Our customers build chip-making tools, and they need a small air-driven gate valve to isolate their vacuum lines. It goes between two ISO-KF 50 flanges (75 mm outside, 52.2 mm recess) and hangs from those clamps alone, in any position. We have 55 mm face to face and 275 mm above the line's centre. The drive has to stay within 80 mm square, air fitting and electrical plug not counted. Keep it under 5 kg, and allow for 25 Nm from the pipework. When it's open I want at least 35 mm of clear, straight bore.

The lines run down to 1e-9 mbar, so no grease and nothing that sheds particles on that side. If the air fails, the valve has to shut by itself and stay tight, with up to 1.5 bar across it from either side. The tool brings both sides to within 20 mbar before it opens. It supplies air at 5 to 7 bar through a G 1/8 fitting, and expects a stroke within a second. It also wants to know "fully open" and "fully shut" as two separate dry contacts at 24 V, on its four-pole M8 cord. Customers bake the line at 180 °C; anything electrical may come off first. Figure on 40,000 strokes between services, and the body should stay in the line for those.

We'd make 500 a year, and I'd like to build one for 900 euros or less. We machine, weld and leak-test in house. For the rest there are the usual outside firms: castings, forgings, extrusions, sheet metal, rubber and plastics, springs, grinding, plating and anodising.

## Design

**Shut without air, open on 5 bar**

1. **Load cases.** Three states set the sizes: shut with no air, held open at 5 bar, and pushed against the stop at 7 bar. Across the shut gate, 1.5 bar on about 1,700 mm² of sealed area gives 250 N along the flow.

2. **One straight stroke does the sealing.** A flat plate pressed along the flow is the alternative. It needs a wedge or links in the vacuum, running without grease, and more pieces to pay for. Instead, all seat faces run parallel to the flow and look up towards the stem. A U with 15° flanks passes under the bore and an arch passes over it, one step along the flow. One closed FKM bead follows both.
   - The bead stands 1.5 mm off the gate and the gap is 1.15 mm, so it is squeezed by 0.35/1.5 = 23%. A metal toe on the gate then meets the seat.
   - Lifting frees the flanks after 0.35/sin 15° = 1.4 mm, so the bead doesn't rub along the stroke.
   - The gate has 0.5 mm to the pocket wall on each side, and leans on that wall under full pressure.

3. **45 mm of stroke.** The bead's lowest point, unsqueezed, rises from 21.85 mm below the axis to 23.15 mm above it, clear of the 40 mm bore.

4. **Two nested springs shut it.** I estimate 400 N to squeeze the bead. The springs have 4.3 and 2.9 N/mm and are 175 mm long when free. At 100 mm they give about 535 N, and at 55 mm, open, about 860 N.

5. **Cylinder 60 mm, rod 30 mm.** The net area is π/4 × (60² − 30²) = 2,121 mm², or 1,060 N at 5 bar. A 55 mm bore would give 834 N, less than the open springs. The piston stops 1 mm above the cylinder floor, so the thrust ends at the seat.

**A vacuum feedthrough that fits under 275 mm**

6. **Bellows inside the piston rod.** A sliding stem seal would carry air and wear dust into the vacuum, so the stem moves in an edge-welded 316L bellows, 24 mm outside. It stretches from 40 to 85 mm. Placed in a row below the cylinder, it and its two 5.5 mm end rings need 96 mm and push the drive up by 36 mm, to 282.5 mm above the axis. So the bellows nests in the hollow rod, with 1.5 mm around it.

7. **Guiding stays on the air side.** A PTFE band on the piston and a bronze bush on the rod's foot run 63 mm apart. A pin in a housing slot stops rotation, and a dowel keys the stem to the piston. The bellows isn't twisted and the gate stays square.

**A bakeable joint round a narrow slot**

8. **Flat copper gasket.** The gate leaves through a slot 59 by 11 mm. A standard round knife-edge flange that passes 59 mm is DN 63, about 114 mm across, and doesn't fit 80 mm. Rubber would let too much gas through. So the bonnet has its own rectangular knife edge, which bites 0.15 mm into 0.5 mm copper.
   - Six M5 screws at 8 kN give 48 kN. The knife takes 160 N/mm × 148 mm = 24 kN.
   - The heels of the flange bars take the rest, so the screws hardly bend the neck.

9. **Body milled from 304L plate in two pieces.** A casting could be porous. The seam lies 4.5 mm off the middle, so the seat is milled whole in one piece.

**A drive that survives the oven and the price**

10. **Extruded housing.** The 900 euros decide this. Milling a block would cut the four corner channels for the tie rods each time; an aluminium section brings them along, and a year needs 500 × 116 mm, about 58 m. At 180 °C the housing outgrows its steel tie rods by about 0.11 mm. Conical washers under the top screws take that up.

11. **Caged springs.** Opening the drive would release 535 N. A post in the cap holds the spring cup captive after 1.5 mm of travel, while the top screws still have thread.

12. **Two bought microswitches on a removable cover.** The guide pin's end trips one at each end of the stroke. Switches, leads and plug come off as one before a bake. Each switch slides 1 mm either way and is set from outside.

**How the pieces are made**

- *Body, cover, flange bars, bonnet, gate, plates:* milled. Pocket corners are round, for the cutter.
- *Port flanges, stem, end rings:* turned 316L, with spigots and lips for welding.
- *Housing:* sawn from the section, bored, milled and hard anodised.
- *Piston, spring cup, cap:* turned 6061, anodised; the cap is milled inside, round its post.
- *Gate seal:* moulded onto the gate, with slides where the bead turns across the flanks.
- *Gasket, nut plates:* cut by laser from stock sheet.
- *Tie rods, collars, guide bush, guide pin:* turned.
- *Indicator cover:* milled 6061, anodised.
- *Springs:* coiled, with ground ends. *Bellows:* diaphragms welded at their edges.
- *Bought:* O-rings, guide band, dowels, gate pin, piston nut, screws, washers, switches, plug, shipping covers.

**Order of assembly**

1. Weld body, cover, bars and port flanges; grind and lap the gasket face; leak-test; press in two dowels.
2. Weld bonnet, bellows, rings and stem; leak-test.
3. Screw the base plate to the bonnet; add collars and tie rods.
4. Fit piston, seals, bush and guide pin into the housing. Lower it over the bellows and tighten the piston nut.
5. Cage the springs under a press, set the pack on the piston, and draw down the top plate.
6. Pin the gate to the stem, lay the gasket on the dowels, insert the unit, and tighten six screws from below.
7. Wire the indicator on the bench, screw it on, set the switches and test.

**Check against the brief**

- *KF 50, 55 mm face to face:* met, 46 mm, with flanges 75 mm outside and 52.2 mm recesses.
- *275 mm above the line:* met, 246.5 mm.
- *Drive within 80 mm square:* met, 65 by 71.5 mm with the indicator cover.
- *5 kg:* met; the pieces add up to about 2.7 kg.
- *Hangs from the clamps, any position:* to be tested. Lying on its side, its weight twists the clamps with less than 27 N × 0.25 m = 7 Nm.
- *25 Nm:* to be tested. The weld through the 2 mm spigot wall has a section modulus of 2,650 mm³, so it sees 9 MPa, but the walls of the gate pocket bend as well, and their stress must be worked out first.
- *35 mm bore:* met, 40 mm.
- *1e-9 mbar, no shedding:* to be tested. No grease or guide is in the vacuum.
- *Shuts without air, holds 1.5 bar either way:* to be tested. The bead stays on its seat when the gate leans 0.5 mm.
- *Opens against 20 mbar:* met; that is only 3 N on the gate.
- *5 to 7 bar, G 1/8:* the port is met; full opening at 5 bar is to be tested, with 200 N over the springs for friction and bellows. At 7 bar each top screw's share of the thrust is 371 N.
- *One second:* estimated at 0.7 s through a 1.5 mm throttle; to be tested.
- *Two dry contacts, M8 cord:* met; each switch is rated for 30 V and has its own two of the plug's four pins.
- *180 °C:* to be tested.
- *40,000 strokes:* to be tested. The body stays in the line at service.
- *900 euros:* not costed; pieces, welding and leak tests must be priced before release. The single stroke, extruded housing and bought switches serve it.

Weak spots, the first two still open, the others accepted:
- The springs have 135 N over the bead's estimated need, and that must cover friction, the bellows, and a lift of 4.4 × 52 mm × 0.15 MPa = 34 N when the 1.5 bar is on the seat side. Friction, bellows force and the springs' loss in a bake must be measured; if they take more than the 101 N left, the springs must be stronger, and the cylinder with them if its 200 N no longer suffice.
- The flange bars are estimated at 130 MPa in bending, where hot 316LN yields at 155 MPa, so the bending must be worked out in full before release, and screw torque must be checked after a bake.
- The indicator must come off above 80 °C.
- The spring pack is renewed whole.

design.py (build123d, millimetres) builds the pieces and their assembly, and ends with product, the parts list, where each made piece names the folder of its shop programs. Its other words: bodies: what moves as one, the first standing still; joins: how the copies of a body hold; joints: a tree, each at 0 in the pose drawn; loose: taken away before the rest moves; flexible: thin and springy; stops: copies that meet at the end of a range; followers: pushed along until they touch; springs: their two ends; order: each copy with the way it comes from, and how far; show: about six seconds of the product at work; stands: false if it is held, hung or bolted down; mounted: what a wall, door or bench holds; part_of: the larger machine; yearly: how many are made in a year; spec: the ratings, loads, sizes and flows of such a product; harnesses: wires and cables with their ends, holds and runs, cut to length. Part 1 of 2:

FILE: design.py
"""Mini UHV gate valve, KF 50: air opens it, a caged pair of springs shuts it."""
from math import cos, radians, sin, sqrt, tan

from build123d import *


# Welded body. Its halves and the gate have their own x along the stem and z along the flow.
BORE = 40  # the KF 50 ports funnel down to the gate of the DN 40 size
NECK_W, NECK_T, NECK_R = 66, 15, 3
HUB_D, HUB_T, HUB_R = 71, 19, 5
BOSS_D, BOSS_FACE, BOSS_R, BLEND = 66, 13, 3, 2
SPLIT = NECK_T / 2 - NECK_R  # the seam lies off the middle, so that the seat is in one piece
SLOT_W, SLOT_T, RELIEF_D = 59, 11, 65  # gate pocket, and pumping gap inside the seam
SOCKET_D, SOCKET_H = 44, 1.5  # centres a port flange
MARK_AT, MARK_R, MARK_W, MARK_H = 47, 4, 1, 0.3  # a triangle tells the seat side
FIT = 0.05
CLEARANCE, CORE = {2: 2.4, 3: 3.4, 4: 4.5, 5: 5.5}, {2: 1.6, 3: 2.5, 4: 3.3, 5: 4.2}  # drills for metric screws

# ISO-KF 50 flanges and their shipping covers
KF_FACE, KF_D, KF_RIM, KF_TAPER = 23, 75, 3, 15
KF_RECESS_D, KF_RECESS_H, STUB_D = 52.2, 2.5, 55
KF_ROOT = KF_FACE - KF_RIM - (KF_D - STUB_D) / 2 * tan(radians(KF_TAPER))
MOUTH_D, MOUTH_H, FUNNEL_H = 50, 5.5, 4
COVER_D, COVER_H, COVER_WALL, COVER_BEAD = 77.4, 6, 1, 0.5

# Seat: a U under the opening and an arched ledge over it share two flanks
SEAT_R, FLANK, ARCH_R, CORNER_R, LEDGE = 21.5, 15, 45, 4, 1
BEAD_R, GAP, BEAD_LOW, BEAD_HIGH = 1.5, 1.15, -1.4, 3  # 60 Shore A; 400 N squeeze it by 23 %
GATE_T, GATE_TOP, GATE_STEP, TOE_T = 10, 25, 0.5, 1.5
TONGUE_T, TONGUE_W, TONGUE_H, TONGUE_R = 4, 8, 10, 2.2
TONGUE_OFF = 0.6  # off the middle, so that a reversed gate misses its pocket
PIN_D, PIN_L, PIN_AT = 3, 8, 5.5
STROKE = 45

# Bonnet joint; heights count from the port axis
BAR_Z, BAR_L, BAR_T, BAR_CORNER, HEEL_W = 58, 60, 7.5, 4, 2.5
END_VEE, TOP_VEE, LOW_VEE, VEE_ANGLE = 1.2, 3, 1.5, 30  # 270 mm2 of weld carry 12 kN a bar
BONNET_W, BONNET_L, BONNET_T, BONNET_R = 41, 68, 7, 6
BONNET_Z = BAR_Z + BAR_T
BOLT_X, BOLT_YS = 13, (-24, 0, 24)
BOLTS = [(x, y) for x in (-BOLT_X, BOLT_X) for y in BOLT_YS]
GASKET_W, GASKET_R, GASKET_T, EAR_W = 18, 4, 0.5, 6
KNIFE_W, KNIFE_L, KNIFE_R, KNIFE_TIP, KNIFE_H = 13.5, 62.5, 2.5, 0.2, 0.4  # the bonnet's knife edge
KNIFE_FOOT = KNIFE_TIP + 2 * KNIFE_H
BITE = 0.15  # 160 N/mm sink the knife until it bears 0.5 wide, at 320 MPa
HEEL_H = GASKET_T - BITE
NECK_TOP = BONNET_Z - HEEL_H
DOWEL_D, DOWEL_L, DOWEL_PROUD, DOWEL_HOLE, DOWEL_X, DOWEL_Y = 3, 10, 4.5, 3.1, 14.5, 7.5
DOWELS = [(DOWEL_X, DOWEL_Y), (-DOWEL_X, DOWEL_Y)]  # hold the gasket, and lead the bonnet on one way round only
ROOF_W, ROOF_H, ROOF_R = 11.4, 5.5, 2.2  # takes the top of the open gate
NIPPLE_D, NIPPLE_H, STEM_HOLE = 14, 4.5, 11

# Bellows feedthrough, vacuum inside
BELLOWS_D, BELLOWS_BORE, BELLOWS_L = 24, 11, 40  # vacuum holds it straight; under overpressure the stem guides it, 1 clear of the piston rod
RING_H, LIP_T, LIP_GROOVE = 5.5, 0.8, 1.5
PILOT_D, PILOT_H, WELD_ROOM_D = 30, 2.5, 19
STEM_D, SHANK_D, STEM_THREAD_L, STEM_PROUD = 10, 8, 10, 10.5
KEY_AT, KEY_PROUD, KEY_DEPTH = 8, 2.6, 3  # a dowel keys the stem ring, and so the gate, to the piston

# Actuator frame
PLATE_W, PLATE_CORNER, BASE_T, TOP_T = 65, 4, 7, 10
HOUSING_W, HOUSING_L, FACE_W, CHANNEL_D, LIP_R = 64, 115, 50.5, 8, 0.7
BASE_Z = BONNET_Z + BONNET_T
HOUSING_Z = BASE_Z + BASE_T
TOP_Z = HOUSING_Z + HOUSING_L
BASE_SCREWS = [(x, y) for x in (-15, 15) for y in (-15, 15)]
SPIGOT_D, SPIGOT_H, RECESS_H = 53, 1, 1.2  # centres the housing on the base plate
SINK_D, HEAD_D, HEAD_H = 9.2, 8.5, 5.3  # seats of the M4 screws
TOP_WASHER, PISTON_WASHER = (4.1, 8.2, 0.8, 1.1), (8.2, 16.2, 1.4, 2.05)  # bore, outside, thickness, fitted height
TIE_AT, TIE_D, TIE_GAP = 26.5, 7, 0.5
TIES = [(x, y) for x in (-TIE_AT, TIE_AT) for y in (-TIE_AT, TIE_AT)]
COLLAR_D, COLLAR_H, COLLAR_BORE = 7.8, 5, 5.1
TIE_L = HOUSING_L - COLLAR_H - TIE_GAP
STUD_L, STUD_THREAD_L, TIE_TAP, TIE_DRILL = 11.5, 8, 8, 11  # M5 stud below, M4 hole above
FLATS, FLATS_AT, FLATS_L, FLATS_R = 6, 18, 5.5, 3
CAP_D, CAP_H, CAP_R, CAP_HOLE = 56, 42, 5, 4
CAP_HOLES = [tuple(p.position)[:2] for p in PolarLocations(11, 3, 90)]  # vents
CAP_RIM_D, CAP_RIM_H, CAP_PLAY, CAP_BORE, CAP_ROOF = 60, 3, 0.2, 50, 3  # rim and inside

# Cylinder, 1060 N at 5 bar; heights count from the foot of the housing
CYLINDER_D, GUIDE_D, GUIDE_TOP, FLOOR, LEAD_IN = 60, 40, 53, 58.5, (0.6, 1.5)
ROD_D, ROD_BORE, ROD_HOLE, ROD_FOOT = 30, 27, 30.3, 0.5
PISTON_D, PISTON_T, WELL_D, WELL_H = 59.6, 10.5, 50, 7.5
PISTON_TOP = HOUSING_L - STROKE
PISTON_UNDER = PISTON_TOP - PISTON_T
NUT_WELL_D, NUT_WELL_H = 22, 11
CUP_SEAT = PISTON_TOP - WELL_H
NUT_SEAT = CUP_SEAT - NUT_WELL_H
CROWN = 2 * RING_H + BELLOWS_L - BASE_T
CORD, GROOVE_W, GROOVE_H = 2.5, 3.3, 2.2  # O-rings squeezed 12 %
ROD_SEAL_AT, PISTON_SEAL_AT = (GUIDE_TOP + FLOOR) / 2, PISTON_UNDER + 3
BAND_W, BAND_T, BAND_GAP, BAND_AT = 3.2, 1.5, 5, PISTON_TOP - 3.1  # the gap is still open at 200 C
BUSH_H, BUSH_FLAT, KEYWAY_W = 7, 19.5, 5.1
GUIDE_PIN_D, GUIDE_PIN_L, GUIDE_THREAD, GUIDE_THREAD_L, UNDERCUT = 5, 7.5, 4, 4.4, (3, 1.2)
DOG_D, DOG_L, STRIKER_D, STRIKER_L, DRIVER_SLOT = 2.8, 1.3, 3.5, 4.5, (1, 0.9)
GUIDE_PIN_AT = ROD_FOOT + BUSH_H / 2
KEYWAY_L = GUIDE_PIN_AT + STROKE + 0.5
PORT_D, PORT_PITCH, PORT_CORE, PORT_TAP, PORT_DEPTH, PORT_CONE = 9.728, 0.907, 8.8, 10.5, 12, 1.6  # G 1/8 air port, ISO 1179-1
PORT_Y, PORT_AT, VENT_D, VENT_AT = -15, 52, 2.5, 15
THROTTLE_D, THROTTLE_IN, THROTTLE_RISE = 1.5, 6.5, 25  # drilled aslant through the port's mouth; a stroke takes under 0.7 s
THROTTLE = Pos(HOUSING_W / 2 - THROTTLE_IN, PORT_Y, PORT_AT) * Rot(0, THROTTLE_RISE - 90, 0)
THROTTLE_L = (PISTON_UNDER - PORT_AT) / sin(radians(THROTTLE_RISE))
BELLOWS_Z, NUT_Z = BASE_Z + RING_H, HOUSING_Z + NUT_SEAT
STEM_SHOULDER, STEM_L = BELLOWS_Z + BELLOWS_L - GATE_TOP, NUT_Z + STEM_PROUD - GATE_TOP
FORK_W, FORK_H = TONGUE_T + 0.1, TONGUE_H + 0.5

# Spring pack: cap, springs and cup come off as one, and grow by no more than CAGE_TRAVEL
OUTER_SPRING, INNER_SPRING = (48.5, 4.2, 8.5, 175), (38.5, 3.4, 11, 175)  # outside, wire, coils, free length; 535 N shut and 860 N open together
CUP_D, CUP_BORE, CUP_HOLE, CUP_LIP, CUP_FLANGE_D, CUP_FLANGE_T, CAGE_TRAVEL = 30, 26, 13, 2, 49.6, 1.5, 1.5
POST_D, POST_TAP, CAGE_WASHER = 12, (5, 12, CORE[5], 14.5), (18, 5.5, 2)
CUP_H = HOUSING_L - CUP_SEAT + CAGE_TRAVEL + CUP_LIP
SPRING_Z = HOUSING_Z + CUP_SEAT + CUP_FLANGE_T
SPRING_L = TOP_Z + TOP_T + CAP_H - CAP_ROOF - SPRING_Z

# Position indicator: its cover carries both switches and the plug
LID_W, LID_L, LID_T, LID_R = 45, 54, 7, 1
LID_AT = LID_L / 2
BAYS, BAY_L, BAY_R = ((7.5, 27, 5), (13, 16, 9.5)), 53, 3.5  # middle, width and depth, for the levers and for the switches with their ties
LID_SCREWS, LID_HEAD_D, LID_HEAD_H = [(-12, -18), (-12, 18)], 6, 3
LID_TAP = (3, 7.5, CORE[3], 9.5)  # thread and its depth, drill and its depth
PLUG_X, PLUG_D, PLUG_PITCH, PLUG_TAIL, PLUG_H = 13.5, 8, 0.5, 4, 10  # four-pole plug: M8 x 0.5 into the cover, M8 x 1 for the cord's nut
PLUG_PINS = {"1": (-1.7, -0.5), "2": (-1.08, 1.45), "3": (1.7, -0.5), "4": (1.08, 1.45)}  # IEC 61076-2-104, A-coded
THROAT_D, THROAT_H, THROAT_EDGE = 9, 2.5, 0.4  # a smooth mouth behind the plug keeps its leads off the thread
SWITCH_L, SWITCH_H, SWITCH_T, SWITCH_PITCH, TERMINAL_PITCH, TERMINAL_END = 12.8, 6.5, 5.8, 6.5, 5.08, -4.5
SWITCH_HOLES = (-SWITCH_PITCH / 2, SWITCH_PITCH / 2)
LUG_W, LUG_T, EYE_D, EYE_AT = 1.6, 0.4, 0.8, -3.6  # solder lugs; from the hinge on: COM, NO, NC
SETTING, SET_HEAD_W, SET_HEAD_H, NUT_PLATE = 1, 5.2, 5, (11, 5, 1.5)  # a switch slides 1 each way, and is set to trip 0.2 from the stop
HINGE, LEVER_L, LEVER_T, LEVER_SWING = (-5, 6.3), 12, 0.3, 5  # it gives as far again when the piston overruns, with the body off
FOOT_L, FOOT_AT, FOOT_ANGLE = 9, 7, 75  # the striker lands on the lever's foot, and carries it along for the last 0.9 of the stroke
STRIKE = Vector(HINGE) + Vector(LEVER_L, 0) + Vector(FOOT_AT, (LEVER_T + STRIKER_D) / 2).rotate(Axis.Z, FOOT_ANGLE)
SWITCH_X, SWITCH_ATS = STRIKE.Y, (GUIDE_PIN_AT + STRIKE.X, GUIDE_PIN_AT + STROKE - STRIKE.X)

# Indicator wiring: two dry contacts, each on its own pair of the plug's leads; the tool feeds both commons with 24 V
WIRE, WIRE_AMPS, PAIR_D = "AWG26 PTFE", 0.1, 1.8
CONTACTS = {"shut": (("1", "brown"), ("2", "white")), "open": (("3", "blue"), ("4", "black"))}  # plug pin and colour, for each of LUGS
LUGS = (("COM", -TERMINAL_PITCH, 4), ("NO", 0, 9.3))  # name, place, and length of lead from the tie; the NC lug stays bare
BOWS = {"shut": 14, "open": 13}  # from plug to tie: enough for a switch's whole setting, at whatever angle the plug seats
TAB_AT, TAB_L, TAB_W, TAB_HEAD, TAB_R = -9.5, 7, 2.5, (2, 5), 0.5  # the nut plate's tie tab, in line with the lugs' eyes

ON = (Align.CENTER, Align.CENTER, Align.MIN)
UNDER = (Align.CENTER, Align.CENTER, Align.MAX)
CUT = Mode.SUBTRACT


def turned(*outline):
    """A solid of revolution about z, from (diameter, height) corners."""
    with BuildPart() as p:
        with BuildSketch(Plane.XZ):
            Polygon(*[(d / 2, z) for d, z in outline], align=None)
        revolve()
    return p.part


def ring(outer, bore, height, z=0):
    return turned((bore, z), (outer, z), (outer, z + height), (bore, z + height))


def tapped(d, depth, core, drilled):
    """Blind threads at the current locations."""
    Cylinder(d / 2, depth, align=UNDER, mode=CUT)
    Cylinder(core / 2, drilled, align=UNDER, mode=CUT)


def u_outline(inset, top, drop=0):
    """The lower seat: an arc under the opening, and two flanks."""
    r, a = SEAT_R - inset, radians(FLANK)
    side = [(-r * sin(a) - drop, r * cos(a)), (top, (r + (top + drop) * sin(a)) / cos(a))]
    other = [(x, -y) for x, y in reversed(side)]
    with BuildSketch() as s:
        with BuildLine():
            Polyline(*side, *other)
            ThreePointArc(other[-1], (-r - drop, 0), side[0])
        make_face()
        Rectangle(4 * top, SLOT_W, mode=Mode.INTERSECT)
    return s.sketch


def arch_outline(inset, top):
    """The upper seat: an arch over the opening that sweeps up into the same flanks."""
    with BuildSketch() as s:
        add(u_outline(inset, top))
        with Locations((SEAT_R - ARCH_R, 0)):
            Circle(ARCH_R + inset, mode=CUT)
        fillet(s.vertices().group_by(Axis.X)[0], CORNER_R - inset)
    return s.sketch


def relief_outline(top):
    with BuildSketch() as s:
        Circle(RELIEF_D / 2)
        Rectangle(top, SLOT_W, align=(Align.MIN, Align.CENTER))
    return s.sketch


def shell(seam):
    """Hub and neck from the seam outward, with the opening and the flange's socket."""
    with BuildPart() as p:
        with BuildSketch(Plane.XZ.rotated((0, 0, 180))) as s:
            RectangleRounded(HUB_D, HUB_T, HUB_R)
            RectangleRounded(BOSS_D, 2 * BOSS_FACE, BOSS_R)
            fillet([v for v in s.vertices() if abs(v.X - BOSS_D / 2) < 0.01 and abs(v.Y) < HUB_T / 2], BLEND)
            split(bisect_by=Plane.YZ)
        revolve()
        with BuildSketch(Plane.YZ):
            RectangleRounded(NECK_W, NECK_T, NECK_R)
        extrude(amount=NECK_TOP)
        fillet([e for e in p.edges() if 0 < e.bounding_box().min.X and e.bounding_box().max.X < HUB_D / 2], BLEND)
        split(bisect_by=Plane.XY.offset(seam))
        with Locations((0, 0, BOSS_FACE)):
            CounterBoreHole(BORE / 2, SOCKET_D / 2, SOCKET_H)
    return p.part


def mark_outline():
    with BuildSketch() as s, Locations((MARK_AT, 0)):
        RegularPolygon(MARK_R, 3, rotation=180)
    return s.sketch


def make_body():
    with BuildPart() as p:
        add(shell(-SPLIT))
        for outline, floor in ((u_outline(0, NECK_TOP), LEDGE), (arch_outline(0, NECK_TOP), SLOT_T / 2)):
            with BuildSketch(Plane.XY.offset(floor)):
                add(outline)
            extrude(amount=-SLOT_T, mode=CUT)
        with BuildSketch(Plane.XY.offset(NECK_T / 2)):
            offset(mark_outline(), MARK_W / 2)
            offset(mark_outline(), -MARK_W / 2, mode=CUT)
        extrude(amount=-MARK_H, mode=CUT)
    return p.part


def make_body_cover():
    with BuildPart() as p:
        add(shell(SPLIT))
        extrude(relief_outline(NECK_TOP), SLOT_T / 2, mode=CUT)
    return p.part


def make_port_flange():
    foot = BOSS_FACE - SOCKET_H
    return turned(
        (BORE, foot), (SOCKET_D - FIT, foot), (SOCKET_D - FIT, BOSS_FACE), (STUB_D, BOSS_FACE),
        (STUB_D, KF_ROOT), (KF_D, KF_FACE - KF_RIM), (KF_D, KF_FACE),
        (KF_RECESS_D, KF_FACE), (KF_RECESS_D, KF_FACE - KF_RECESS_H), (MOUTH_D, KF_FACE - KF_RECESS_H),
        (MOUTH_D, KF_FACE - MOUTH_H), (BORE, KF_FACE - MOUTH_H - FUNNEL_H))


def bar_outline():
    with BuildSketch() as s:
        with Locations((NECK_T / 2, 0)):
            Rectangle((BONNET_W - NECK_T) / 2, BAR_L, align=(Align.MIN, Align.CENTER))
        chamfer(s.vertices().group_by(Axis.X)[-1], BAR_CORNER)
        chamfer(s.vertices().group_by(Axis.X)[0], END_VEE)
    return s.sketch


def make_flange_bar():
    """Its heel bears on the bonnet, so that the screws load the gasket and hardly bend the neck."""
    with BuildPart() as p:
        extrude(bar_outline(), BAR_T)
        with Locations((0, 0, BAR_T)):
            Box(BONNET_W - 2 * HEEL_W, BAR_L, HEEL_H, align=UNDER, mode=CUT)
        with BuildSketch(Plane.XZ):  # the welds lie in these vees, and are ground flush
            for z, depth in ((0, LOW_VEE), (BAR_T - HEEL_H, TOP_VEE)):
                with Locations((NECK_T / 2, z)):
                    width = depth * tan(radians(VEE_ANGLE))
                    Polygon((0, -depth), (width, 0), (0, depth), align=None)
        extrude(amount=BAR_L / 2, both=True, mode=CUT)
        with Locations(*[(BOLT_X, y) for y in BOLT_YS]):
            Hole(CLEARANCE[5] / 2)
        with Locations((DOWEL_X, DOWEL_Y), (DOWEL_X, -DOWEL_Y)):  # one for each side of the neck
            Hole(DOWEL_D / 2)
    return p.part


def tongue_outline():
    with BuildSketch() as s:
        add(u_outline(GAP, GATE_TOP))
        Rectangle(GATE_TOP + TONGUE_H, TONGUE_W, align=(Align.MIN, Align.CENTER))
        fillet([v for v in s.vertices() if abs(v.Y) < TONGUE_W and v.X > 0], TONGUE_R)
    return s.sketch


def make_gate():
    """Toe, blade and head lie in three steps. The toe is the metal stop that limits the squeeze."""
    with BuildPart() as p:
        for outline, low, high in ((u_outline(GAP, GATE_TOP, drop=GAP), -GATE_T / 2, TOE_T - GATE_T / 2),
                                   (u_outline(GAP, GATE_TOP), TOE_T - GATE_T / 2, GATE_STEP),
                                   (arch_outline(GAP, GATE_TOP), GATE_STEP, GATE_T / 2),
                                   (tongue_outline() - u_outline(GAP, GATE_TOP), TONGUE_OFF - TONGUE_T / 2, TONGUE_OFF + TONGUE_T / 2)):
            with BuildSketch(Plane.XY.offset(low)):
                add(outline)
            extrude(amount=high - low)
        with Locations((GATE_TOP + PIN_AT, 0)):
            Hole(PIN_D / 2)
    return p.part


def bead_turn():
    """Where the corner of the arch meets the gate's flank."""
    arch = Vector(SEAT_R - ARCH_R, 0).rotate(Axis.Z, -FLANK)
    return Vector(arch.X + sqrt((ARCH_R + CORNER_R) ** 2 - (SEAT_R - CORNER_R - arch.Y) ** 2), SEAT_R - GAP).rotate(Axis.Z, FLANK)


def make_gate_seal():
    """One closed half-round bead, drawn unsqueezed: round the blade, across each flank, along the arch."""
    along, out = Vector(1, 0).rotate(Axis.Z, FLANK), Vector(0, 1).rotate(Axis.Z, FLANK)
    low, high, arch = Vector(0, 0, BEAD_LOW), Vector(0, 0, BEAD_HIGH), Vector(SEAT_R - ARCH_R, 0)
    bottom, foot, turn = Vector(GAP - SEAT_R, 0), out * (SEAT_R - GAP), bead_turn()
    spring = arch + (turn - out * (CORNER_R - GAP) - arch).normalized() * (ARCH_R + GAP)
    with BuildLine() as path:
        TangentArc(bottom + low, foot + low, tangent=(0, 1))
        Line(foot + low, turn + low)
        TangentArc(turn + low, turn + high, tangent=along)
        corner = TangentArc(turn + high, spring + high, tangent=-along)
        TangentArc(spring + high, Vector(SEAT_R + GAP, 0) + high, tangent=corner % 1)
    with BuildPart() as p:
        with BuildSketch(Plane(bottom + low, x_dir=(1, 0, 0), z_dir=(0, 1, 0))):
            Circle(BEAD_R)
        sweep(path=path.wire())
        add(make_gate(), mode=CUT)
        mirror(about=Plane.XZ)
    return p.part


def make_stem():
    with BuildPart() as p:
        thread = STEM_L - STEM_THREAD_L
        add(turned((0, 0), (STEM_D, 0), (STEM_D, STEM_SHOULDER), (SHANK_D - FIT, STEM_SHOULDER), (SHANK_D - FIT, thread),
                   (SHANK_D, thread), (SHANK_D, STEM_L - 1), (SHANK_D - 2, STEM_L), (0, STEM_L)))
        with Locations((TONGUE_OFF, 0)):
            Box(FORK_W, STEM_D, FORK_H, align=ON, mode=CUT)
        with Locations((0, 0, PIN_AT)):
            Cylinder(PIN_D / 2, 2 * STEM_D, rotation=(0, 90, 0), mode=CUT)
    return p.part


def make_bellows():
    """The room that the edge-welded diaphragms take"""
    return ring(BELLOWS_D, BELLOWS_BORE, BELLOWS_L)


def make_bonnet_ring():
    """Lower end of the bellows, with a weld lip; its pilot centres the base plate."""
    with BuildPart() as p:
        Cylinder((PILOT_D - FIT) / 2, PILOT_H, align=ON)
        Cylinder(BELLOWS_D / 2, RING_H, align=ON)
        add(ring(BELLOWS_D, BELLOWS_D - 2 * LIP_GROOVE, -LIP_GROOVE, RING_H - LIP_T), mode=CUT)
        with Locations((0, 0, RING_H)):
            CounterBoreHole(NIPPLE_D / 2, WELD_ROOM_D / 2, RING_H - NIPPLE_H)
    return p.part


def make_stem_ring():
    """Upper end of the bellows; it passes the closing force to the stem's shoulder."""
    with BuildPart() as p:
        add(ring(BELLOWS_D, SHANK_D, RING_H))
        add(ring(BELLOWS_D, BELLOWS_D - 2 * LIP_GROOVE, LIP_GROOVE, LIP_T), mode=CUT)
        with Locations((0, KEY_AT, RING_H)):  # reamed after welding, in line with the stem's fork
            Hole((DOWEL_D + FIT) / 2, KEY_DEPTH)
    return p.part


def knife_outline(grow):
    with BuildSketch() as s:
        RectangleRounded(KNIFE_W + 2 * grow, KNIFE_L + 2 * grow, KNIFE_R + grow)
    return s.sketch


def knife():
    """An endless blunt edge with flanks of 45 degrees, tip down."""
    with BuildPart() as p:
        for side, mode in ((1, Mode.ADD), (-1, CUT)):
            loft([knife_outline(side * KNIFE_TIP / 2), Pos(0, 0, KNIFE_H) * knife_outline(side * KNIFE_FOOT / 2)], ruled=True, mode=mode)
    return p.part


def gasket_outline():
    with BuildSketch() as s:
        RectangleRounded(GASKET_W, NECK_W, GASKET_R)
        with Locations((0, DOWEL_Y)):
            SlotCenterToCenter(2 * DOWEL_X, EAR_W)
        RectangleRounded(ROOF_W, SLOT_W, 1, mode=CUT)
        with Locations(*DOWELS):
            Circle(DOWEL_HOLE / 2, mode=CUT)
    return s.sketch


def make_bonnet_gasket():
    """One flat piece of soft, silvered copper, drawn as it is before the knife bites. Its ears hang on the dowels."""
    with BuildPart() as p:
        extrude(gasket_outline(), GASKET_T)
    return p.part


def make_bonnet():
    """The knife's tip and the seats of the two heels are lapped in one plane."""
    with BuildPart() as p:
        with BuildSketch():
            RectangleRounded(BONNET_W, BONNET_L, BONNET_R)
        extrude(amount=BONNET_T)
        Cylinder((NIPPLE_D - FIT) / 2, BONNET_T + NIPPLE_H, align=ON)
        Box(BONNET_W - 2 * HEEL_W, BONNET_L, KNIFE_H, align=ON, mode=CUT)
        add(knife())
        with BuildSketch():
            RectangleRounded(ROOF_W, SLOT_W, ROOF_R)
        extrude(amount=ROOF_H, mode=CUT)
        with Locations(*DOWELS):
            Hole(DOWEL_HOLE / 2)
        Hole(STEM_HOLE / 2)
        with Locations(*BOLTS):
            Hole(5 / 2)
        with Locations(*BASE_SCREWS):
            Hole(4 / 2)
    return p.part


def plate_outline():
    with BuildSketch() as s:
        Rectangle(PLATE_W, PLATE_W)
        chamfer(s.vertices(), PLATE_CORNER)
    return s.sketch


def make_base_plate():
    with BuildPart() as p:
        extrude(plate_outline(), BASE_T)
        Hole(PILOT_D / 2)
        with Locations(*TIES):
            Hole(5 / 2)
        with Locations((0, 0, BASE_T - RECESS_H)):
            Cylinder(SPIGOT_D / 2, RECESS_H, align=ON, mode=CUT)
            with Locations(*BASE_SCREWS):
                CounterSinkHole(CLEARANCE[4] / 2, SINK_D / 2, counter_sink_angle=90)
    return p.part


def make_top_plate():
    with BuildPart() as p:
        extrude(plate_outline(), TOP_T)
        Hole((CAP_D + CAP_PLAY) / 2)
        Cylinder((CAP_RIM_D + CAP_PLAY) / 2, CAP_RIM_H, align=ON, mode=CUT)
        with Locations((0, 0, TOP_T)), Locations(*TIES):
            CounterBoreHole(CLEARANCE[4] / 2, HEAD_D / 2, HEAD_H)
    return p.part


def housing_outline():
    """The extruded section: a square with a lipped channel for a tie rod at each corner."""
    with BuildSketch() as s:
        Rectangle(HOUSING_W, FACE_W)
        Rectangle(FACE_W, HOUSING_W)
        with Locations(*TIES):
            Circle(CHANNEL_D / 2, mode=CUT)
        fillet([v for v in s.vertices() if abs(min(abs(v.X), abs(v.Y)) - FACE_W / 2) < 0.01], LIP_R)
    return s.sketch


def back_face():
    """The indicator's side of the housing; its y points down."""
    return Plane((0, HOUSING_W / 2, 0), x_dir=(1, 0, 0), z_dir=(0, 1, 0))


def make_housing():
    """Cylinder above, guide bore below; the floor between them carries the rod seal."""
    with BuildPart() as p:
        extrude(housing_outline(), HOUSING_L)
        add(turned((0, 0), (GUIDE_D, 0), (GUIDE_D, GUIDE_TOP), (ROD_HOLE, GUIDE_TOP), (ROD_HOLE, FLOOR), (CYLINDER_D, FLOOR),
                   (CYLINDER_D, HOUSING_L - LEAD_IN[1]), (CYLINDER_D + 2 * LEAD_IN[0], HOUSING_L), (0, HOUSING_L)), mode=CUT)
        add(ring(SPIGOT_D - FIT, GUIDE_D, -SPIGOT_H))
        add(ring(ROD_D + 2 * GROOVE_H, ROD_D, GROOVE_W, ROD_SEAL_AT - GROOVE_W / 2), mode=CUT)
        with Locations(Plane.YZ.offset(HOUSING_W / 2)):
            with Locations((PORT_Y, PORT_AT)):
                tapped(PORT_D, PORT_TAP, PORT_CORE, PORT_DEPTH)
            with Locations((PORT_Y, PORT_AT, -PORT_DEPTH)):
                Cone(0, PORT_CORE / 2, PORT_CONE, align=UNDER, mode=CUT)
            with Locations((0, VENT_AT)):
                Hole(VENT_D / 2, HOUSING_W / 2)
        with Locations(THROTTLE):
            Cylinder(THROTTLE_D / 2, THROTTLE_L, align=ON, mode=CUT)
        with BuildSketch(back_face()):
            SlotCenterToCenter(2 * KEYWAY_L, KEYWAY_W, rotation=90)
        extrude(amount=-(HOUSING_W - GUIDE_D) / 2 - 1, mode=CUT)
        for x, width, depth in BAYS:
            with BuildSketch(back_face()), Locations((x, 0)):
                RectangleRounded(width, 2 * BAY_L, BAY_R)
            extrude(amount=-depth, mode=CUT)
        with Locations(back_face()), Locations(*[(x, y - LID_AT) for x, y in LID_SCREWS]):
            tapped(*LID_TAP)
    return p.part


def make_piston():
    """Piston and hollow rod in one; the bellows nests in the rod, whose mouth is eased for its folds."""
    with BuildPart() as p:
        add(turned((ROD_BORE, ROD_FOOT + LEAD_IN[1]), (ROD_BORE + LEAD_IN[0], ROD_FOOT),
                   (ROD_D - 2 * LEAD_IN[0], ROD_FOOT), (ROD_D, ROD_FOOT + LEAD_IN[1]), (ROD_D, PISTON_UNDER),
                   (PISTON_D, PISTON_UNDER), (PISTON_D, PISTON_TOP), (WELL_D, PISTON_TOP), (WELL_D, CUP_SEAT),
                   (NUT_WELL_D, CUP_SEAT), (NUT_WELL_D, NUT_SEAT), (SHANK_D, NUT_SEAT), (SHANK_D, CROWN), (ROD_BORE, CROWN)))
        add(ring(CYLINDER_D, CYLINDER_D - 2 * GROOVE_H, GROOVE_W, PISTON_SEAL_AT - GROOVE_W / 2), mode=CUT)
        add(ring(CYLINDER_D, CYLINDER_D - 2 * BAND_T, BAND_W, BAND_AT - BAND_W / 2), mode=CUT)
        with Locations(back_face()), Locations((0, -GUIDE_PIN_AT)):
            Hole(DOG_D / 2, HOUSING_W / 2)
        with Locations((0, KEY_AT)):
            Hole(DOWEL_D / 2)
    return p.part


def make_guide_bush():
    with BuildPart() as p:
        add(ring(GUIDE_D - 2 * FIT, ROD_D + FIT, BUSH_H, -BUSH_H / 2))
        split(bisect_by=Plane.XZ.offset(-BUSH_FLAT))
        with Locations(back_face()):
            Hole(GUIDE_THREAD / 2, HOUSING_W / 2)
    return p.part


def make_guide_pin():
    """Screws into the bush, which its dog locks to the rod. Its collar runs in the keyway; its slotted end strikes the switches."""
    with BuildPart() as p:
        Cylinder((DOG_D - FIT) / 2, BUSH_FLAT - ROD_D / 2 + DOG_L, align=UNDER)
        chamfer(p.edges().sort_by(Axis.Z)[0], 0.3)
        Cylinder(GUIDE_THREAD / 2, GUIDE_THREAD_L, align=UNDER)
        chamfer(p.edges().filter_by(GeomType.CIRCLE).group_by(SortBy.RADIUS)[-1].sort_by(Axis.Z)[0], 0.6)
        add(ring(GUIDE_THREAD, UNDERCUT[0], -UNDERCUT[1]), mode=CUT)
        Cylinder(GUIDE_PIN_D / 2, GUIDE_PIN_L, align=ON)
        Cylinder(STRIKER_D / 2, GUIDE_PIN_L + STRIKER_L, align=ON)
        with Locations((0, 0, GUIDE_PIN_L + STRIKER_L)):
            Box(GUIDE_PIN_D, *DRIVER_SLOT, align=UNDER, mode=CUT)
    return p.part


def coil(outer, wire, *_):
    """The room that a spring takes with the gate shut"""
    return ring(outer, outer - 2 * wire, SPRING_L)


def make_outer_spring():
    return coil(*OUTER_SPRING)


def make_inner_spring():
    return coil(*INNER_SPRING)


def make_spring_cup():
    """Carries the springs and guides the inner one. Off the piston, its lip comes to rest on the washer of the cap's post."""
    return turned((CUP_BORE, 0), (CUP_FLANGE_D, 0), (CUP_FLANGE_D, CUP_FLANGE_T), (CUP_D, CUP_FLANGE_T), (CUP_D, CUP_H),
                  (CUP_HOLE, CUP_H), (CUP_HOLE, CUP_H - CUP_LIP), (CUP_BORE, CUP_H - CUP_LIP))


def make_cap():
    """The springs hold its rim under the top plate. The rim stops the piston; the post in the middle cages the springs."""
    with BuildPart() as p:
        Cylinder(CAP_D / 2, TOP_T + CAP_H, align=ON)
        fillet(p.edges().sort_by(Axis.Z)[-1], CAP_R)
        Cylinder(CAP_RIM_D / 2, CAP_RIM_H, align=ON)
        add(ring(CAP_BORE, POST_D, TOP_T + CAP_H - CAP_ROOF), mode=CUT)
        with Locations(Rot(180, 0, 0)):
            tapped(*POST_TAP)
        with Locations(*CAP_HOLES):
            Hole(CAP_HOLE / 2)
    return p.part


def make_tie_rod():
    with BuildPart() as p:
        Cylinder(TIE_D / 2, TIE_L, align=ON)
        chamfer(p.edges().filter_by(GeomType.CIRCLE), 0.3)
        Cylinder(5 / 2, STUD_L, align=UNDER)
        chamfer(p.edges().sort_by(Axis.Z)[0], 0.6)
        with Locations((0, 0, TIE_L)):
            tapped(4, TIE_TAP, CORE[4], TIE_DRILL)
        for side in (Plane.XZ, Plane.YZ):  # spanner square
            with BuildSketch(side), Locations((0, FLATS_AT)), GridLocations(FLATS + 2 * FLATS_R, 0, 2, 1):
                SlotCenterToCenter(FLATS_L, 2 * FLATS_R, rotation=90)
            extrude(amount=TIE_D, both=True, mode=CUT)
    return p.part


def make_collar():
    """Seats a tie rod, and squares the housing by its corner channel."""
    return ring(COLLAR_D, COLLAR_BORE, COLLAR_H)


def setting_slots(width):
    with BuildSketch() as s, Locations(*[(SWITCH_X, LID_AT - z) for z in SWITCH_ATS]):
        SlotCenterToCenter(SWITCH_PITCH + 2 * SETTING, width, rotation=90)
    return s.sketch


def nut_plate_outline():
    with BuildSketch() as s:
        Rectangle(*NUT_PLATE[:2])
        Rectangle(TAB_HEAD[0] - TAB_AT - TAB_L / 2, NUT_PLATE[1], align=(Align.MAX, Align.CENTER))
        with Locations((TAB_AT - TAB_L / 2, EYE_AT)):
            Rectangle(TAB_L, TAB_W, align=(Align.MIN, Align.CENTER))
            Rectangle(*TAB_HEAD, align=(Align.MIN, Align.CENTER))
        fillet(s.vertices(), TAB_R)
    return s.sketch


def make_nut_plate():
    """The switch's leads are tied to its hammer-headed tab, so that setting the switch doesn't work the solder joints."""
    with BuildPart() as p:
        extrude(nut_plate_outline(), NUT_PLATE[2])
        with Locations(*[(u, 0) for u in SWITCH_HOLES]):
            Hole(2 / 2)
    return p.part


def make_indicator_cover():
    """The switches are clamped behind its slots, and are set from outside."""
    with BuildPart() as p:
        with BuildSketch():
            RectangleRounded(LID_W, LID_L, LID_R)
        extrude(amount=LID_T)
        extrude(setting_slots(CLEARANCE[2]), LID_T, mode=CUT)
        extrude(Pos(0, 0, LID_T) * setting_slots(SET_HEAD_W), -SET_HEAD_H, mode=CUT)
        with Locations((PLUG_X, 0)):
            Hole(PLUG_D / 2)
            with Locations(Rot(180, 0, 0)):
                CounterSinkHole(THROAT_D / 2, THROAT_D / 2 + THROAT_EDGE, THROAT_H, counter_sink_angle=90)
        with Locations((0, 0, LID_T)), Locations(*LID_SCREWS):
            CounterBoreHole(CLEARANCE[3] / 2, LID_HEAD_D / 2, LID_HEAD_H)
    return p.part


def make_shipping_cover():
    """Its bead snaps behind the KF 50 rim, over a 20 degree lead-in."""
    bore, lip, bead = COVER_D - 2 * COVER_WALL, COVER_WALL - COVER_H, KF_D - 2 * COVER_BEAD
    with BuildPart() as p:
        add(turned((0, 0), (bore - 0.2, 0), (bore, 0.1 - KF_RIM), (bead, -0.4 - KF_RIM), (KF_D + 0.2, lip),
                   (COVER_D, lip), (COVER_D - 0.2, COVER_WALL), (0, COVER_WALL)))
        fillet(p.edges().filter_by(GeomType.CIRCLE).sort_by(Axis.Z)[-1], COVER_WALL)
        fillet(p.edges().filter_by(GeomType.CIRCLE).filter_by_position(Axis.Z, -0.001, 0.001), 0.3)
    return p.part


# Bought parts

def make_cap_screw(d, length, head, key):
    with BuildPart() as p:
        Cylinder(head / 2, d, align=ON)
        fillet(p.edges().sort_by(Axis.Z)[-1], d / 10)
        Cylinder(d / 2, length, align=UNDER)
        with BuildSketch(Plane.XY.offset(d)):
            RegularPolygon(key / 2, 6, major_radius=False)
        extrude(amount=-0.55 * d, mode=CUT)
    return p.part


def make_base_screw():
    with BuildPart() as p:
        add(turned((0, 0), (8.96, 0), (4, -2.48), (4, -12), (0, -12)))
        with BuildSketch():
            RegularPolygon(2.5 / 2, 6, major_radius=False)
        extrude(amount=-1.8, mode=CUT)
    return p.part


def make_lock_washer(bore, outer, thickness, height):
    """A serrated cone: it locks the thread, and gives when the aluminium grows in a bake-out."""
    return turned((outer, 0), (outer, thickness), (bore, height), (bore, height - thickness))


def make_piston_nut():
    with BuildPart() as p:
        with BuildSketch():
            RegularPolygon(13 / 2, 6, major_radius=False)
        extrude(amount=6.8)
        Hole(SHANK_D / 2)
    return p.part


def make_dowel():
    with BuildPart() as p:
        Cylinder(DOWEL_D / 2, DOWEL_L, align=ON)
        chamfer(p.edges().filter_by(GeomType.CIRCLE), 0.3)
    return p.part


def make_gate_pin():
    with BuildPart() as p:
        add(ring(PIN_D, PIN_D - 1.2, PIN_L, -PIN_L / 2))
        with Locations((PIN_D / 2, 0)):
            Box(PIN_D, 0.3, PIN_L, mode=CUT)
    return p.part


def make_piston_band():
    with BuildPart() as p:
        add(ring(CYLINDER_D - 2 * FIT, CYLINDER_D - 2 * BAND_T, 3, -1.5))
        with Locations((CYLINDER_D / 2, 0)):
            Box(5, BAND_GAP, 3, mode=CUT)
    return p.part


def make_switch():
    with BuildPart() as p:
        with Locations((0, SWITCH_H / 2 - 1.5)):
            Box(SWITCH_L, SWITCH_H, SWITCH_T)
        with GridLocations(TERMINAL_PITCH, 0, 3, 1):
            with Locations((0, TERMINAL_END / 2)):
                Box(LUG_W, -TERMINAL_END, LUG_T)
            with Locations((0, EYE_AT)):
                Hole(EYE_D / 2)
        with Locations(*[(*HINGE, z) for z in (-2, 2)]):
            Box(2, 3, 1)
        with Locations(*[(u, 0) for u in SWITCH_HOLES]):
            Hole(2.2 / 2)
    return p.part


def make_switch_lever():
    with BuildPart() as p:
        with BuildSketch():
            Circle(0.55)
            Rectangle(LEVER_L, LEVER_T, align=(Align.MIN, Align.CENTER))
            with Locations((LEVER_L, 0)):
                Circle(LEVER_T / 2)
                Rectangle(FOOT_L, LEVER_T, rotation=FOOT_ANGLE, align=(Align.MIN, Align.CENTER))
        extrude(amount=1.45, both=True)
    return p.part


def make_plug():
    with BuildPart() as p:
        with BuildSketch():
            RegularPolygon(10 / 2, 6, major_radius=False)
        extrude(amount=3)
        add(ring(PLUG_D, 5.8, PLUG_H))
        Cylinder(PLUG_D / 2, PLUG_TAIL, align=UNDER)
        with Locations(*PLUG_PINS.values()):
            Cylinder(0.5, PLUG_H - 1, align=ON)
    return p.part


# Places in the product
AXIS = COVER_D / 2


def at(z, x=0, y=0):
    return Pos(x, y, AXIS + z)


def point(place, *local):
    return list((place * Pos(*local)).position)

FRONT = at(0) * Location(Plane((0, 0, 0), x_dir=(0, 0, 1), z_dir=(1, 0, 0)))  # the seat side
REAR = FRONT * Rot(180, 0, 0)
LID = at(HOUSING_Z + LID_AT) * Location(back_face())
PLUG = LID * Pos(PLUG_X, 0, LID_T) * Rot(0, 0, -90)
SWITCH_Y = (HOUSING_W - SWITCH_T) / 2
SWITCHES = [at(HOUSING_Z + z, SWITCH_X, SWITCH_Y) * Location(Plane((0, 0, 0), x_dir=(0, 0, way), z_dir=(0, -way, 0)))
            for z, way in zip(SWITCH_ATS, (-1, 1))]

if __name__ == "__main__":
    flange, bar, cover, tie_rod, collar = make_port_flange(), make_flange_bar(), make_shipping_cover(), make_tie_rod(), make_collar()
    bonnet_screw, top_screw, base_screw = make_cap_screw(5, 14, 8.5, 4), make_cap_screw(4, 12, 7, 3), make_base_screw()
    cover_screw, switch_screw = make_cap_screw(3, 10, 5.5, 2.5), make_cap_screw(2, 10, 3.8, 1.5)
    top_washer, switch, lever, backward = make_lock_washer(*TOP_WASHER), make_switch(), make_switch_lever(), Rot(-90, 0, 0)
    dowel, nut_plate = make_dowel(), make_nut_plate()
    assembly = Compound(children=[
        FRONT * make_body(),  # Body-1
        REAR * make_body_cover(),  # Body cover-1
        *[side * flange for side in (FRONT, REAR)],  # Port flange
        *[at(BAR_Z) * Rot(0, 0, a) * bar for a in (0, 180)],  # Flange bar
        *[side * Pos(0, 0, KF_FACE) * cover for side in (FRONT, REAR)],  # Shipping cover
        FRONT * make_gate(),  # Gate-1
        FRONT * make_gate_seal(),  # Gate seal-1
        FRONT * Pos(GATE_TOP + PIN_AT, 0, TONGUE_OFF) * make_gate_pin(),  # Gate pin-1
        at(GATE_TOP) * make_stem(),  # Stem-1
        *[at(NECK_TOP + DOWEL_PROUD - DOWEL_L, x, y) * dowel for x, y in DOWELS],  # Dowel
        at(NECK_TOP) * make_bonnet_gasket(),  # Bonnet gasket-1
        at(BONNET_Z) * make_bonnet(),  # Bonnet-1
        *[at(BAR_Z, x, y) * Rot(180, 0, 0) * bonnet_screw for x, y in BOLTS],  # Bonnet screw
        at(BASE_Z) * make_bonnet_ring(),  # Bonnet ring-1
        at(BELLOWS_Z) * make_bellows(),  # Bellows-1
        at(BELLOWS_Z + BELLOWS_L) * make_stem_ring(),  # Stem ring-1
        at(BASE_Z) * make_base_plate(),  # Base plate-1
        *[at(HOUSING_Z - RECESS_H - (SINK_D - 8.96) / 2, x, y) * base_screw for x, y in BASE_SCREWS],  # Base screw
        *[at(HOUSING_Z, x, y) * collar for x, y in TIES],  # Collar
        *[at(HOUSING_Z + COLLAR_H, x, y) * Rot(0, 0, 45) * tie_rod for x, y in TIES],  # Tie rod
        at(HOUSING_Z) * make_housing(),  # Housing-1
        at(HOUSING_Z + ROD_SEAL_AT) * Torus((ROD_D + GROOVE_H) / 2, CORD / 2),  # Rod seal-1
        at(HOUSING_Z) * make_piston(),  # Piston-1
        at(HOUSING_Z + CROWN - KEY_PROUD, 0, KEY_AT) * dowel,  # Dowel-3
        at(HOUSING_Z + PISTON_SEAL_AT) * Torus((CYLINDER_D - GROOVE_H) / 2, CORD / 2),  # Piston seal-1
        at(HOUSING_Z + BAND_AT) * make_piston_band(),  # Piston band-1
        at(HOUSING_Z + GUIDE_PIN_AT) * make_guide_bush(),  # Guide bush-1
        at(HOUSING_Z + GUIDE_PIN_AT, 0, BUSH_FLAT) * backward * make_guide_pin(),  # Guide pin-1
        at(NUT_Z) * make_lock_washer(*PISTON_WASHER),  # Piston washer-1
        at(NUT_Z + PISTON_WASHER[-1]) * make_piston_nut(),  # Piston nut-1
        at(HOUSING_Z + CUP_SEAT) * make_spring_cup(),  # Spring cup-1
        at(SPRING_Z) * make_outer_spring(),  # Outer spring-1
        at(SPRING_Z) * make_inner_spring(),  # Inner spring-1
        at(TOP_Z - CAGE_WASHER[-1]) * ring(*CAGE_WASHER),  # Cage washer-1
        at(TOP_Z - CAGE_WASHER[-1]) * Rot(180, 0, 0) * make_cap_screw(5, 12, 8.5, 4),  # Cage screw-1
        at(TOP_Z) * make_top_plate(),  # Top plate-1
        at(TOP_Z) * make_cap(),  # Cap-1
        *[at(TOP_Z + TOP_T - HEAD_H, x, y) * top_washer for x, y in TIES],  # Top washer
        *[at(TOP_Z + TOP_T - HEAD_H + TOP_WASHER[-1], x, y) * top_screw for x, y in TIES],  # Top screw
        *[place * switch for place in SWITCHES],  # Switch
        *[place * Pos(*HINGE) * Rot(0, 0, a) * lever for place, a in zip(SWITCHES, (0, LEVER_SWING))],  # Switch lever
        *[Pos(0, -(SWITCH_T + NUT_PLATE[-1]) / 2) * place * Pos(0, 0, -NUT_PLATE[-1] / 2) * nut_plate for place in SWITCHES],  # Nut plate
        *[LID * Pos(SWITCH_X, LID_AT - z + u, LID_T - SET_HEAD_H) * switch_screw for z in SWITCH_ATS for u in SWITCH_HOLES],  # Switch screw
        LID * make_indicator_cover(),  # Indicator cover-1
        PLUG * make_plug(),  # Plug-1
        *[LID * Pos(x, y, LID_T - LID_HEAD_H) * cover_screw for x, y in LID_SCREWS],  # Cover screw
    ])


def copies(name, count):
    return [f"{name}-{k + 1}" for k in range(count)]


def put(names, way=None, travel=0):
    step = {"put": [names] if isinstance(names, str) else names}
    return step | {"from": way, "travel": travel} if way else step


def thread(male, d, pitch, start, way, length):
    return {"male": male, "d": d, "pitch": pitch, "from": list(start), "to": list(Vector(start) + Vector(way) * length)}


def made(name, material, finish, **more):
    return {name: {"folder": name.lower().replace(" ", "_"), "material": material, "finish": finish, **more}}


def indicator_harness():
    """Each pair bows from the plug's potting to an ETFE tie on its switch's nut plate. The ends are hooked into the eyes and soldered before it is tied."""
    ends = {"plug": {"on": "Plug-1", "by": "lead", "at": point(PLUG, 0, 0, -PLUG_TAIL), "out": FORE,
                     "pins": {pin: point(PLUG, *spot, -PLUG_TAIL) for pin, spot in PLUG_PINS.items()}}}
    holds, runs, wires = {}, [], []
    for n, (contact, place, inward) in enumerate(zip(CONTACTS, SWITCHES, (UP, DOWN)), 1):
        tie = f"{contact} tie"
        holds[tie] = {"tie": f"Nut plate-{n}", "at": point(Pos(0, (PAIR_D - SWITCH_T) / 2) * place, TAB_AT, EYE_AT), "along": inward}
        runs.append(["plug", BOWS[contact], tie])
        for (lug, u, length), (pin, colour) in zip(LUGS, CONTACTS[contact]):
            end = f"{contact} {lug}"
            ends[end] = {"on": f"Switch-{n}", "by": "solder", "at": point(place, u, EYE_AT), "out": list(Vector(FORE) + Vector(inward))}
            runs.append([tie, length, end])
            wires.append([f"{contact.upper()}_{lug}", f"plug.{pin}", f"{end}.1", f"{WIRE} {colour}", WIRE_AMPS])
    return {"name": "Indicator", "after": "Switch screw-4", "ends": ends, "holds": holds, "runs": runs, "wires": wires}


UP, DOWN, RIGHT, LEFT, BACK, FORE = [0, 0, 1], [0, 0, -1], [1, 0, 0], [-1, 0, 0], [0, 1, 0], [0, -1, 0]
POLISHED, STAINLESS = "polished stainless steel", "stainless steel"
SWITCH = "angled lever microswitch 12.8 x 5.8 x 6.5, solder lugs, 30 V 0.1 A"
VACUUM = ["Body-1", "Body cover-1", "Port flange-1", "Port flange-2", "Gate-1", "Gate seal-1", "Gate pin-1", "Stem-1",
          "Bonnet gasket-1", "Bonnet-1", "Bonnet ring-1", "Bellows-1", "Stem ring-1"]

product = {
    "name": "Mini UHV pneumatic gate valve, KF 50, normally closed",
    "yearly": 500,
    "pieces": {
        **made("Body", "stainless steel 304L", POLISHED),
        **made("Body cover", "stainless steel 304L", POLISHED),
        **made("Port flange", "stainless steel 316L", POLISHED),
        **made("Flange bar", "stainless steel 316LN", POLISHED),  # 130 MPa of bending; it yields at 155 when baked
        **made("Gate", "stainless steel 304", STAINLESS),
        **made("Gate seal", "rubber FKM", "black rubber"),
        **made("Stem", "stainless steel 316L", POLISHED, threads=[thread(True, SHANK_D, 1.25, (0, 0, STEM_L), DOWN, STEM_THREAD_L)]),
        **made("Bonnet gasket", "copper OFHC", "silver"),
        **made("Bonnet", "stainless steel 316LN", POLISHED),
        **made("Bonnet ring", "stainless steel 316L", STAINLESS),
        **made("Bellows", "stainless steel 316L", STAINLESS),
        **made("Stem ring", "stainless steel 316L", STAINLESS),
        **made("Base plate", "stainless steel 304", STAINLESS, threads=[thread(False, 5, 0.8, (x, y, 0), UP, BASE_T) for x, y in TIES]),
        **made("Collar", "stainless steel 303", STAINLESS),
        **made("Tie rod", "stainless steel 303", STAINLESS, threads=[thread(True, 5, 0.8, (0, 0, -STUD_L), UP, STUD_THREAD_L),
                                                                     thread(False, 4, 0.7, (0, 0, TIE_L), DOWN, TIE_TAP)]),
        **made("Housing", "aluminium 6063-T6", "#8f887f anodised aluminium",
               threads=[thread(False, PORT_D, PORT_PITCH, (HOUSING_W / 2, PORT_Y, PORT_AT), LEFT, PORT_TAP)]),
        **made("Piston", "aluminium 6061-T6", "grey anodised aluminium"),
        **made("Guide bush", "bronze CuSn12", "bronze", threads=[thread(False, GUIDE_THREAD, 0.7, (0, BUSH_FLAT, 0), FORE, BUSH_FLAT - ROD_D / 2)]),
        **made("Guide pin", "stainless steel 303", STAINLESS,
               threads=[thread(True, GUIDE_THREAD, 0.7, (0, 0, -GUIDE_THREAD_L), UP, GUIDE_THREAD_L - UNDERCUT[1])]),
        **made("Spring cup", "aluminium 6061-T6", "grey anodised aluminium"),
        **made("Outer spring", "spring steel", "blackened steel"),  # chrome-silicon wire, peened and hot-set for 200 C, right-hand
        **made("Inner spring", "spring steel", "blackened steel"),  # the same, but left-hand
        **made("Top plate", "stainless steel 304", STAINLESS),
        **made("Cap", "aluminium 6061-T6", "black anodised aluminium"),
        **made("Indicator cover", "aluminium 6061-T6", "black anodised aluminium"),
        **made("Nut plate", "stainless steel 304", STAINLESS),
        "Shipping cover": {"bought": "KF 50 flange dust cap", "material": "LDPE", "finish": "clear", "grams": 5.5, "flexible": True},
        # A4-100, silvered against galling; 7 Nm give 8 kN, and are checked after a bake; the middle two take a low-profile bit ratchet
        "Bonnet screw": {"bought": "ISO4762 M5x14", "material": "stainless steel 316", "finish": "silver"},
        "Dowel": {"bought": "ISO2338 3x10", "finish": STAINLESS},
        "Cage screw": {"bought": "ISO4762 M5x12", "finish": STAINLESS},  # locked for good; the pack is renewed as a whole
        "Cage washer": {"bought": "large plain washer ISO 7094 5.5 x 18 x 2", "material": "stainless steel 304", "finish": STAINLESS, "grams": 3.6},
        "Base screw": {"bought": "ISO10642 M4x12", "finish": STAINLESS},
        "Top screw": {"bought": "ISO4762 M4x12", "finish": STAINLESS},  # 0.8 Nm
        "Cover screw": {"bought": "ISO4762 M3x10", "finish": STAINLESS},
        "Switch screw": {"bought": "ISO4762 M2x10", "finish": STAINLESS},
        "Top washer": {"bought": "serrated conical washer NF E 25-511 Z4", "material": "stainless spring steel 301", "finish": STAINLESS, "grams": 0.25},  # 1.2 high when free
        "Piston washer": {"bought": "serrated conical washer NF E 25-511 Z8", "material": "stainless spring steel 301", "finish": STAINLESS, "grams": 1.7},  # 2.2 high when free
        "Piston nut": {"bought": "ISO4032 M8", "finish": STAINLESS},  # 4 Nm, against a blade in the fork of the stem
        "Gate pin": {"bought": "slotted spring pin ISO 8752 3 x 8", "material": "stainless spring steel 301", "finish": STAINLESS, "grams": 0.3},
        "Rod seal": {"bought": "ORING 30x2.5", "material": "rubber FKM"},
        "Piston seal": {"bought": "ORING 55x2.5", "material": "rubber FKM"},
        "Piston band": {"bought": "split PTFE guide ring 60 x 57 x 3", "material": "PTFE", "finish": "brown plastic", "grams": 2, "flexible": True},
        "Switch": {"bought": SWITCH, "material": "PBT-GF30", "finish": "black plastic", "grams": 0.6},
        "Switch lever": {"bought": SWITCH, "material": "stainless steel 304", "finish": STAINLESS, "grams": 0.2},
        # set with thread locker, so that the cord's nut can't turn it and twist the leads
        "Plug": {"bought": f"M8 panel plug connector, 4 poles, 30 V, with potted {WIRE} leads", "material": "brass C360", "finish": "nickel", "grams": 6,
                 "threads": [thread(True, PLUG_D, PLUG_PITCH, (0, 0, 0), DOWN, PLUG_TAIL)]},
    },
    "bodies": {
        "frame": ["Body-1"],
        "gate": ["Gate-1", "Gate seal-1", "Gate pin-1", "Stem-1", "Stem ring-1", "Piston-1", "Piston seal-1", "Piston band-1",
                 "Guide bush-1", "Guide pin-1", "Piston washer-1", "Piston nut-1", "Dowel-3", "Spring cup-1"],
        "shut lever": ["Switch lever-1"],
        "open lever": ["Switch lever-2"],
        "right cover": ["Shipping cover-1"],
        "left cover": ["Shipping cover-2"],
    },
    "joins": [
        ["Body cover-1", "Body-1", "weld"],  # laser, right through the rim
        ["Port flange-1", "Body-1", "weld"], ["Port flange-2", "Body cover-1", "weld"],  # TIG, from the bore
        ["Flange bar-1", "Body-1", "weld"], ["Flange bar-2", "Body cover-1", "weld"],  # laser with wire, in the vees all round, over a mandrel in the pocket
        ["Bonnet ring-1", "Bonnet-1", "weld"], ["Stem ring-1", "Stem-1", "weld"],  # laser, on the vacuum side
        ["Bellows-1", "Bonnet ring-1", "weld"],
        ["Gate seal-1", "Gate-1", "overmould"],
        ["Gate pin-1", "Stem-1", "press"], ["Gate pin-1", "Gate-1", "press"],
        ["Dowel-1", "Flange bar-1", "press"], ["Dowel-2", "Flange bar-2", "press"], ["Dowel-3", "Piston-1", "press"],
    ],
    "joints": [
        {"name": "lift", "type": "slide", "on": "frame", "moves": "gate", "at": point(at(NUT_Z)), "axis": UP, "range": [0, STROKE]},
        *[{"name": f"{end} switch", "type": "hinge", "on": "frame", "moves": f"{end} lever", "at": point(place, *HINGE),
           "axis": list(Plane(place).z_dir), "range": swing}
          for end, place, swing in zip(("shut", "open"), SWITCHES, ([-LEVER_SWING, LEVER_SWING], [-2 * LEVER_SWING, 0]))],
        *[{"name": f"{side} cover off", "type": "slide", "on": "frame", "moves": f"{side} cover", "at": point(place, 0, 0, KF_FACE),
           "axis": way, "range": [0, 60], "loose": True}  # the covers snap on and are peeled off
          for side, place, way in (("right", FRONT, RIGHT), ("left", REAR, LEFT))],
    ],
    "stops": [{"joint": "lift", "at": 0, "between": ["Gate-1", "Body-1"]},
              {"joint": "lift", "at": STROKE, "between": ["Piston-1", "Cap-1"]}],
    "followers": [{"joint": "shut switch", "between": ["Switch lever-1", "Guide pin-1"], "toward": 1},
                  {"joint": "open switch", "between": ["Switch lever-2", "Guide pin-1"], "toward": 1}],
    "springs": [*[{"copy": name, "from": ["gate", point(at(SPRING_Z))], "to": ["frame", point(at(SPRING_Z + SPRING_L))]}
                  for name in ("Outer spring-1", "Inner spring-1")],
                {"copy": "Bellows-1", "from": ["frame", point(at(BELLOWS_Z))], "to": ["gate", point(at(BELLOWS_Z + BELLOWS_L))]}],
    "harnesses": [indicator_harness()],
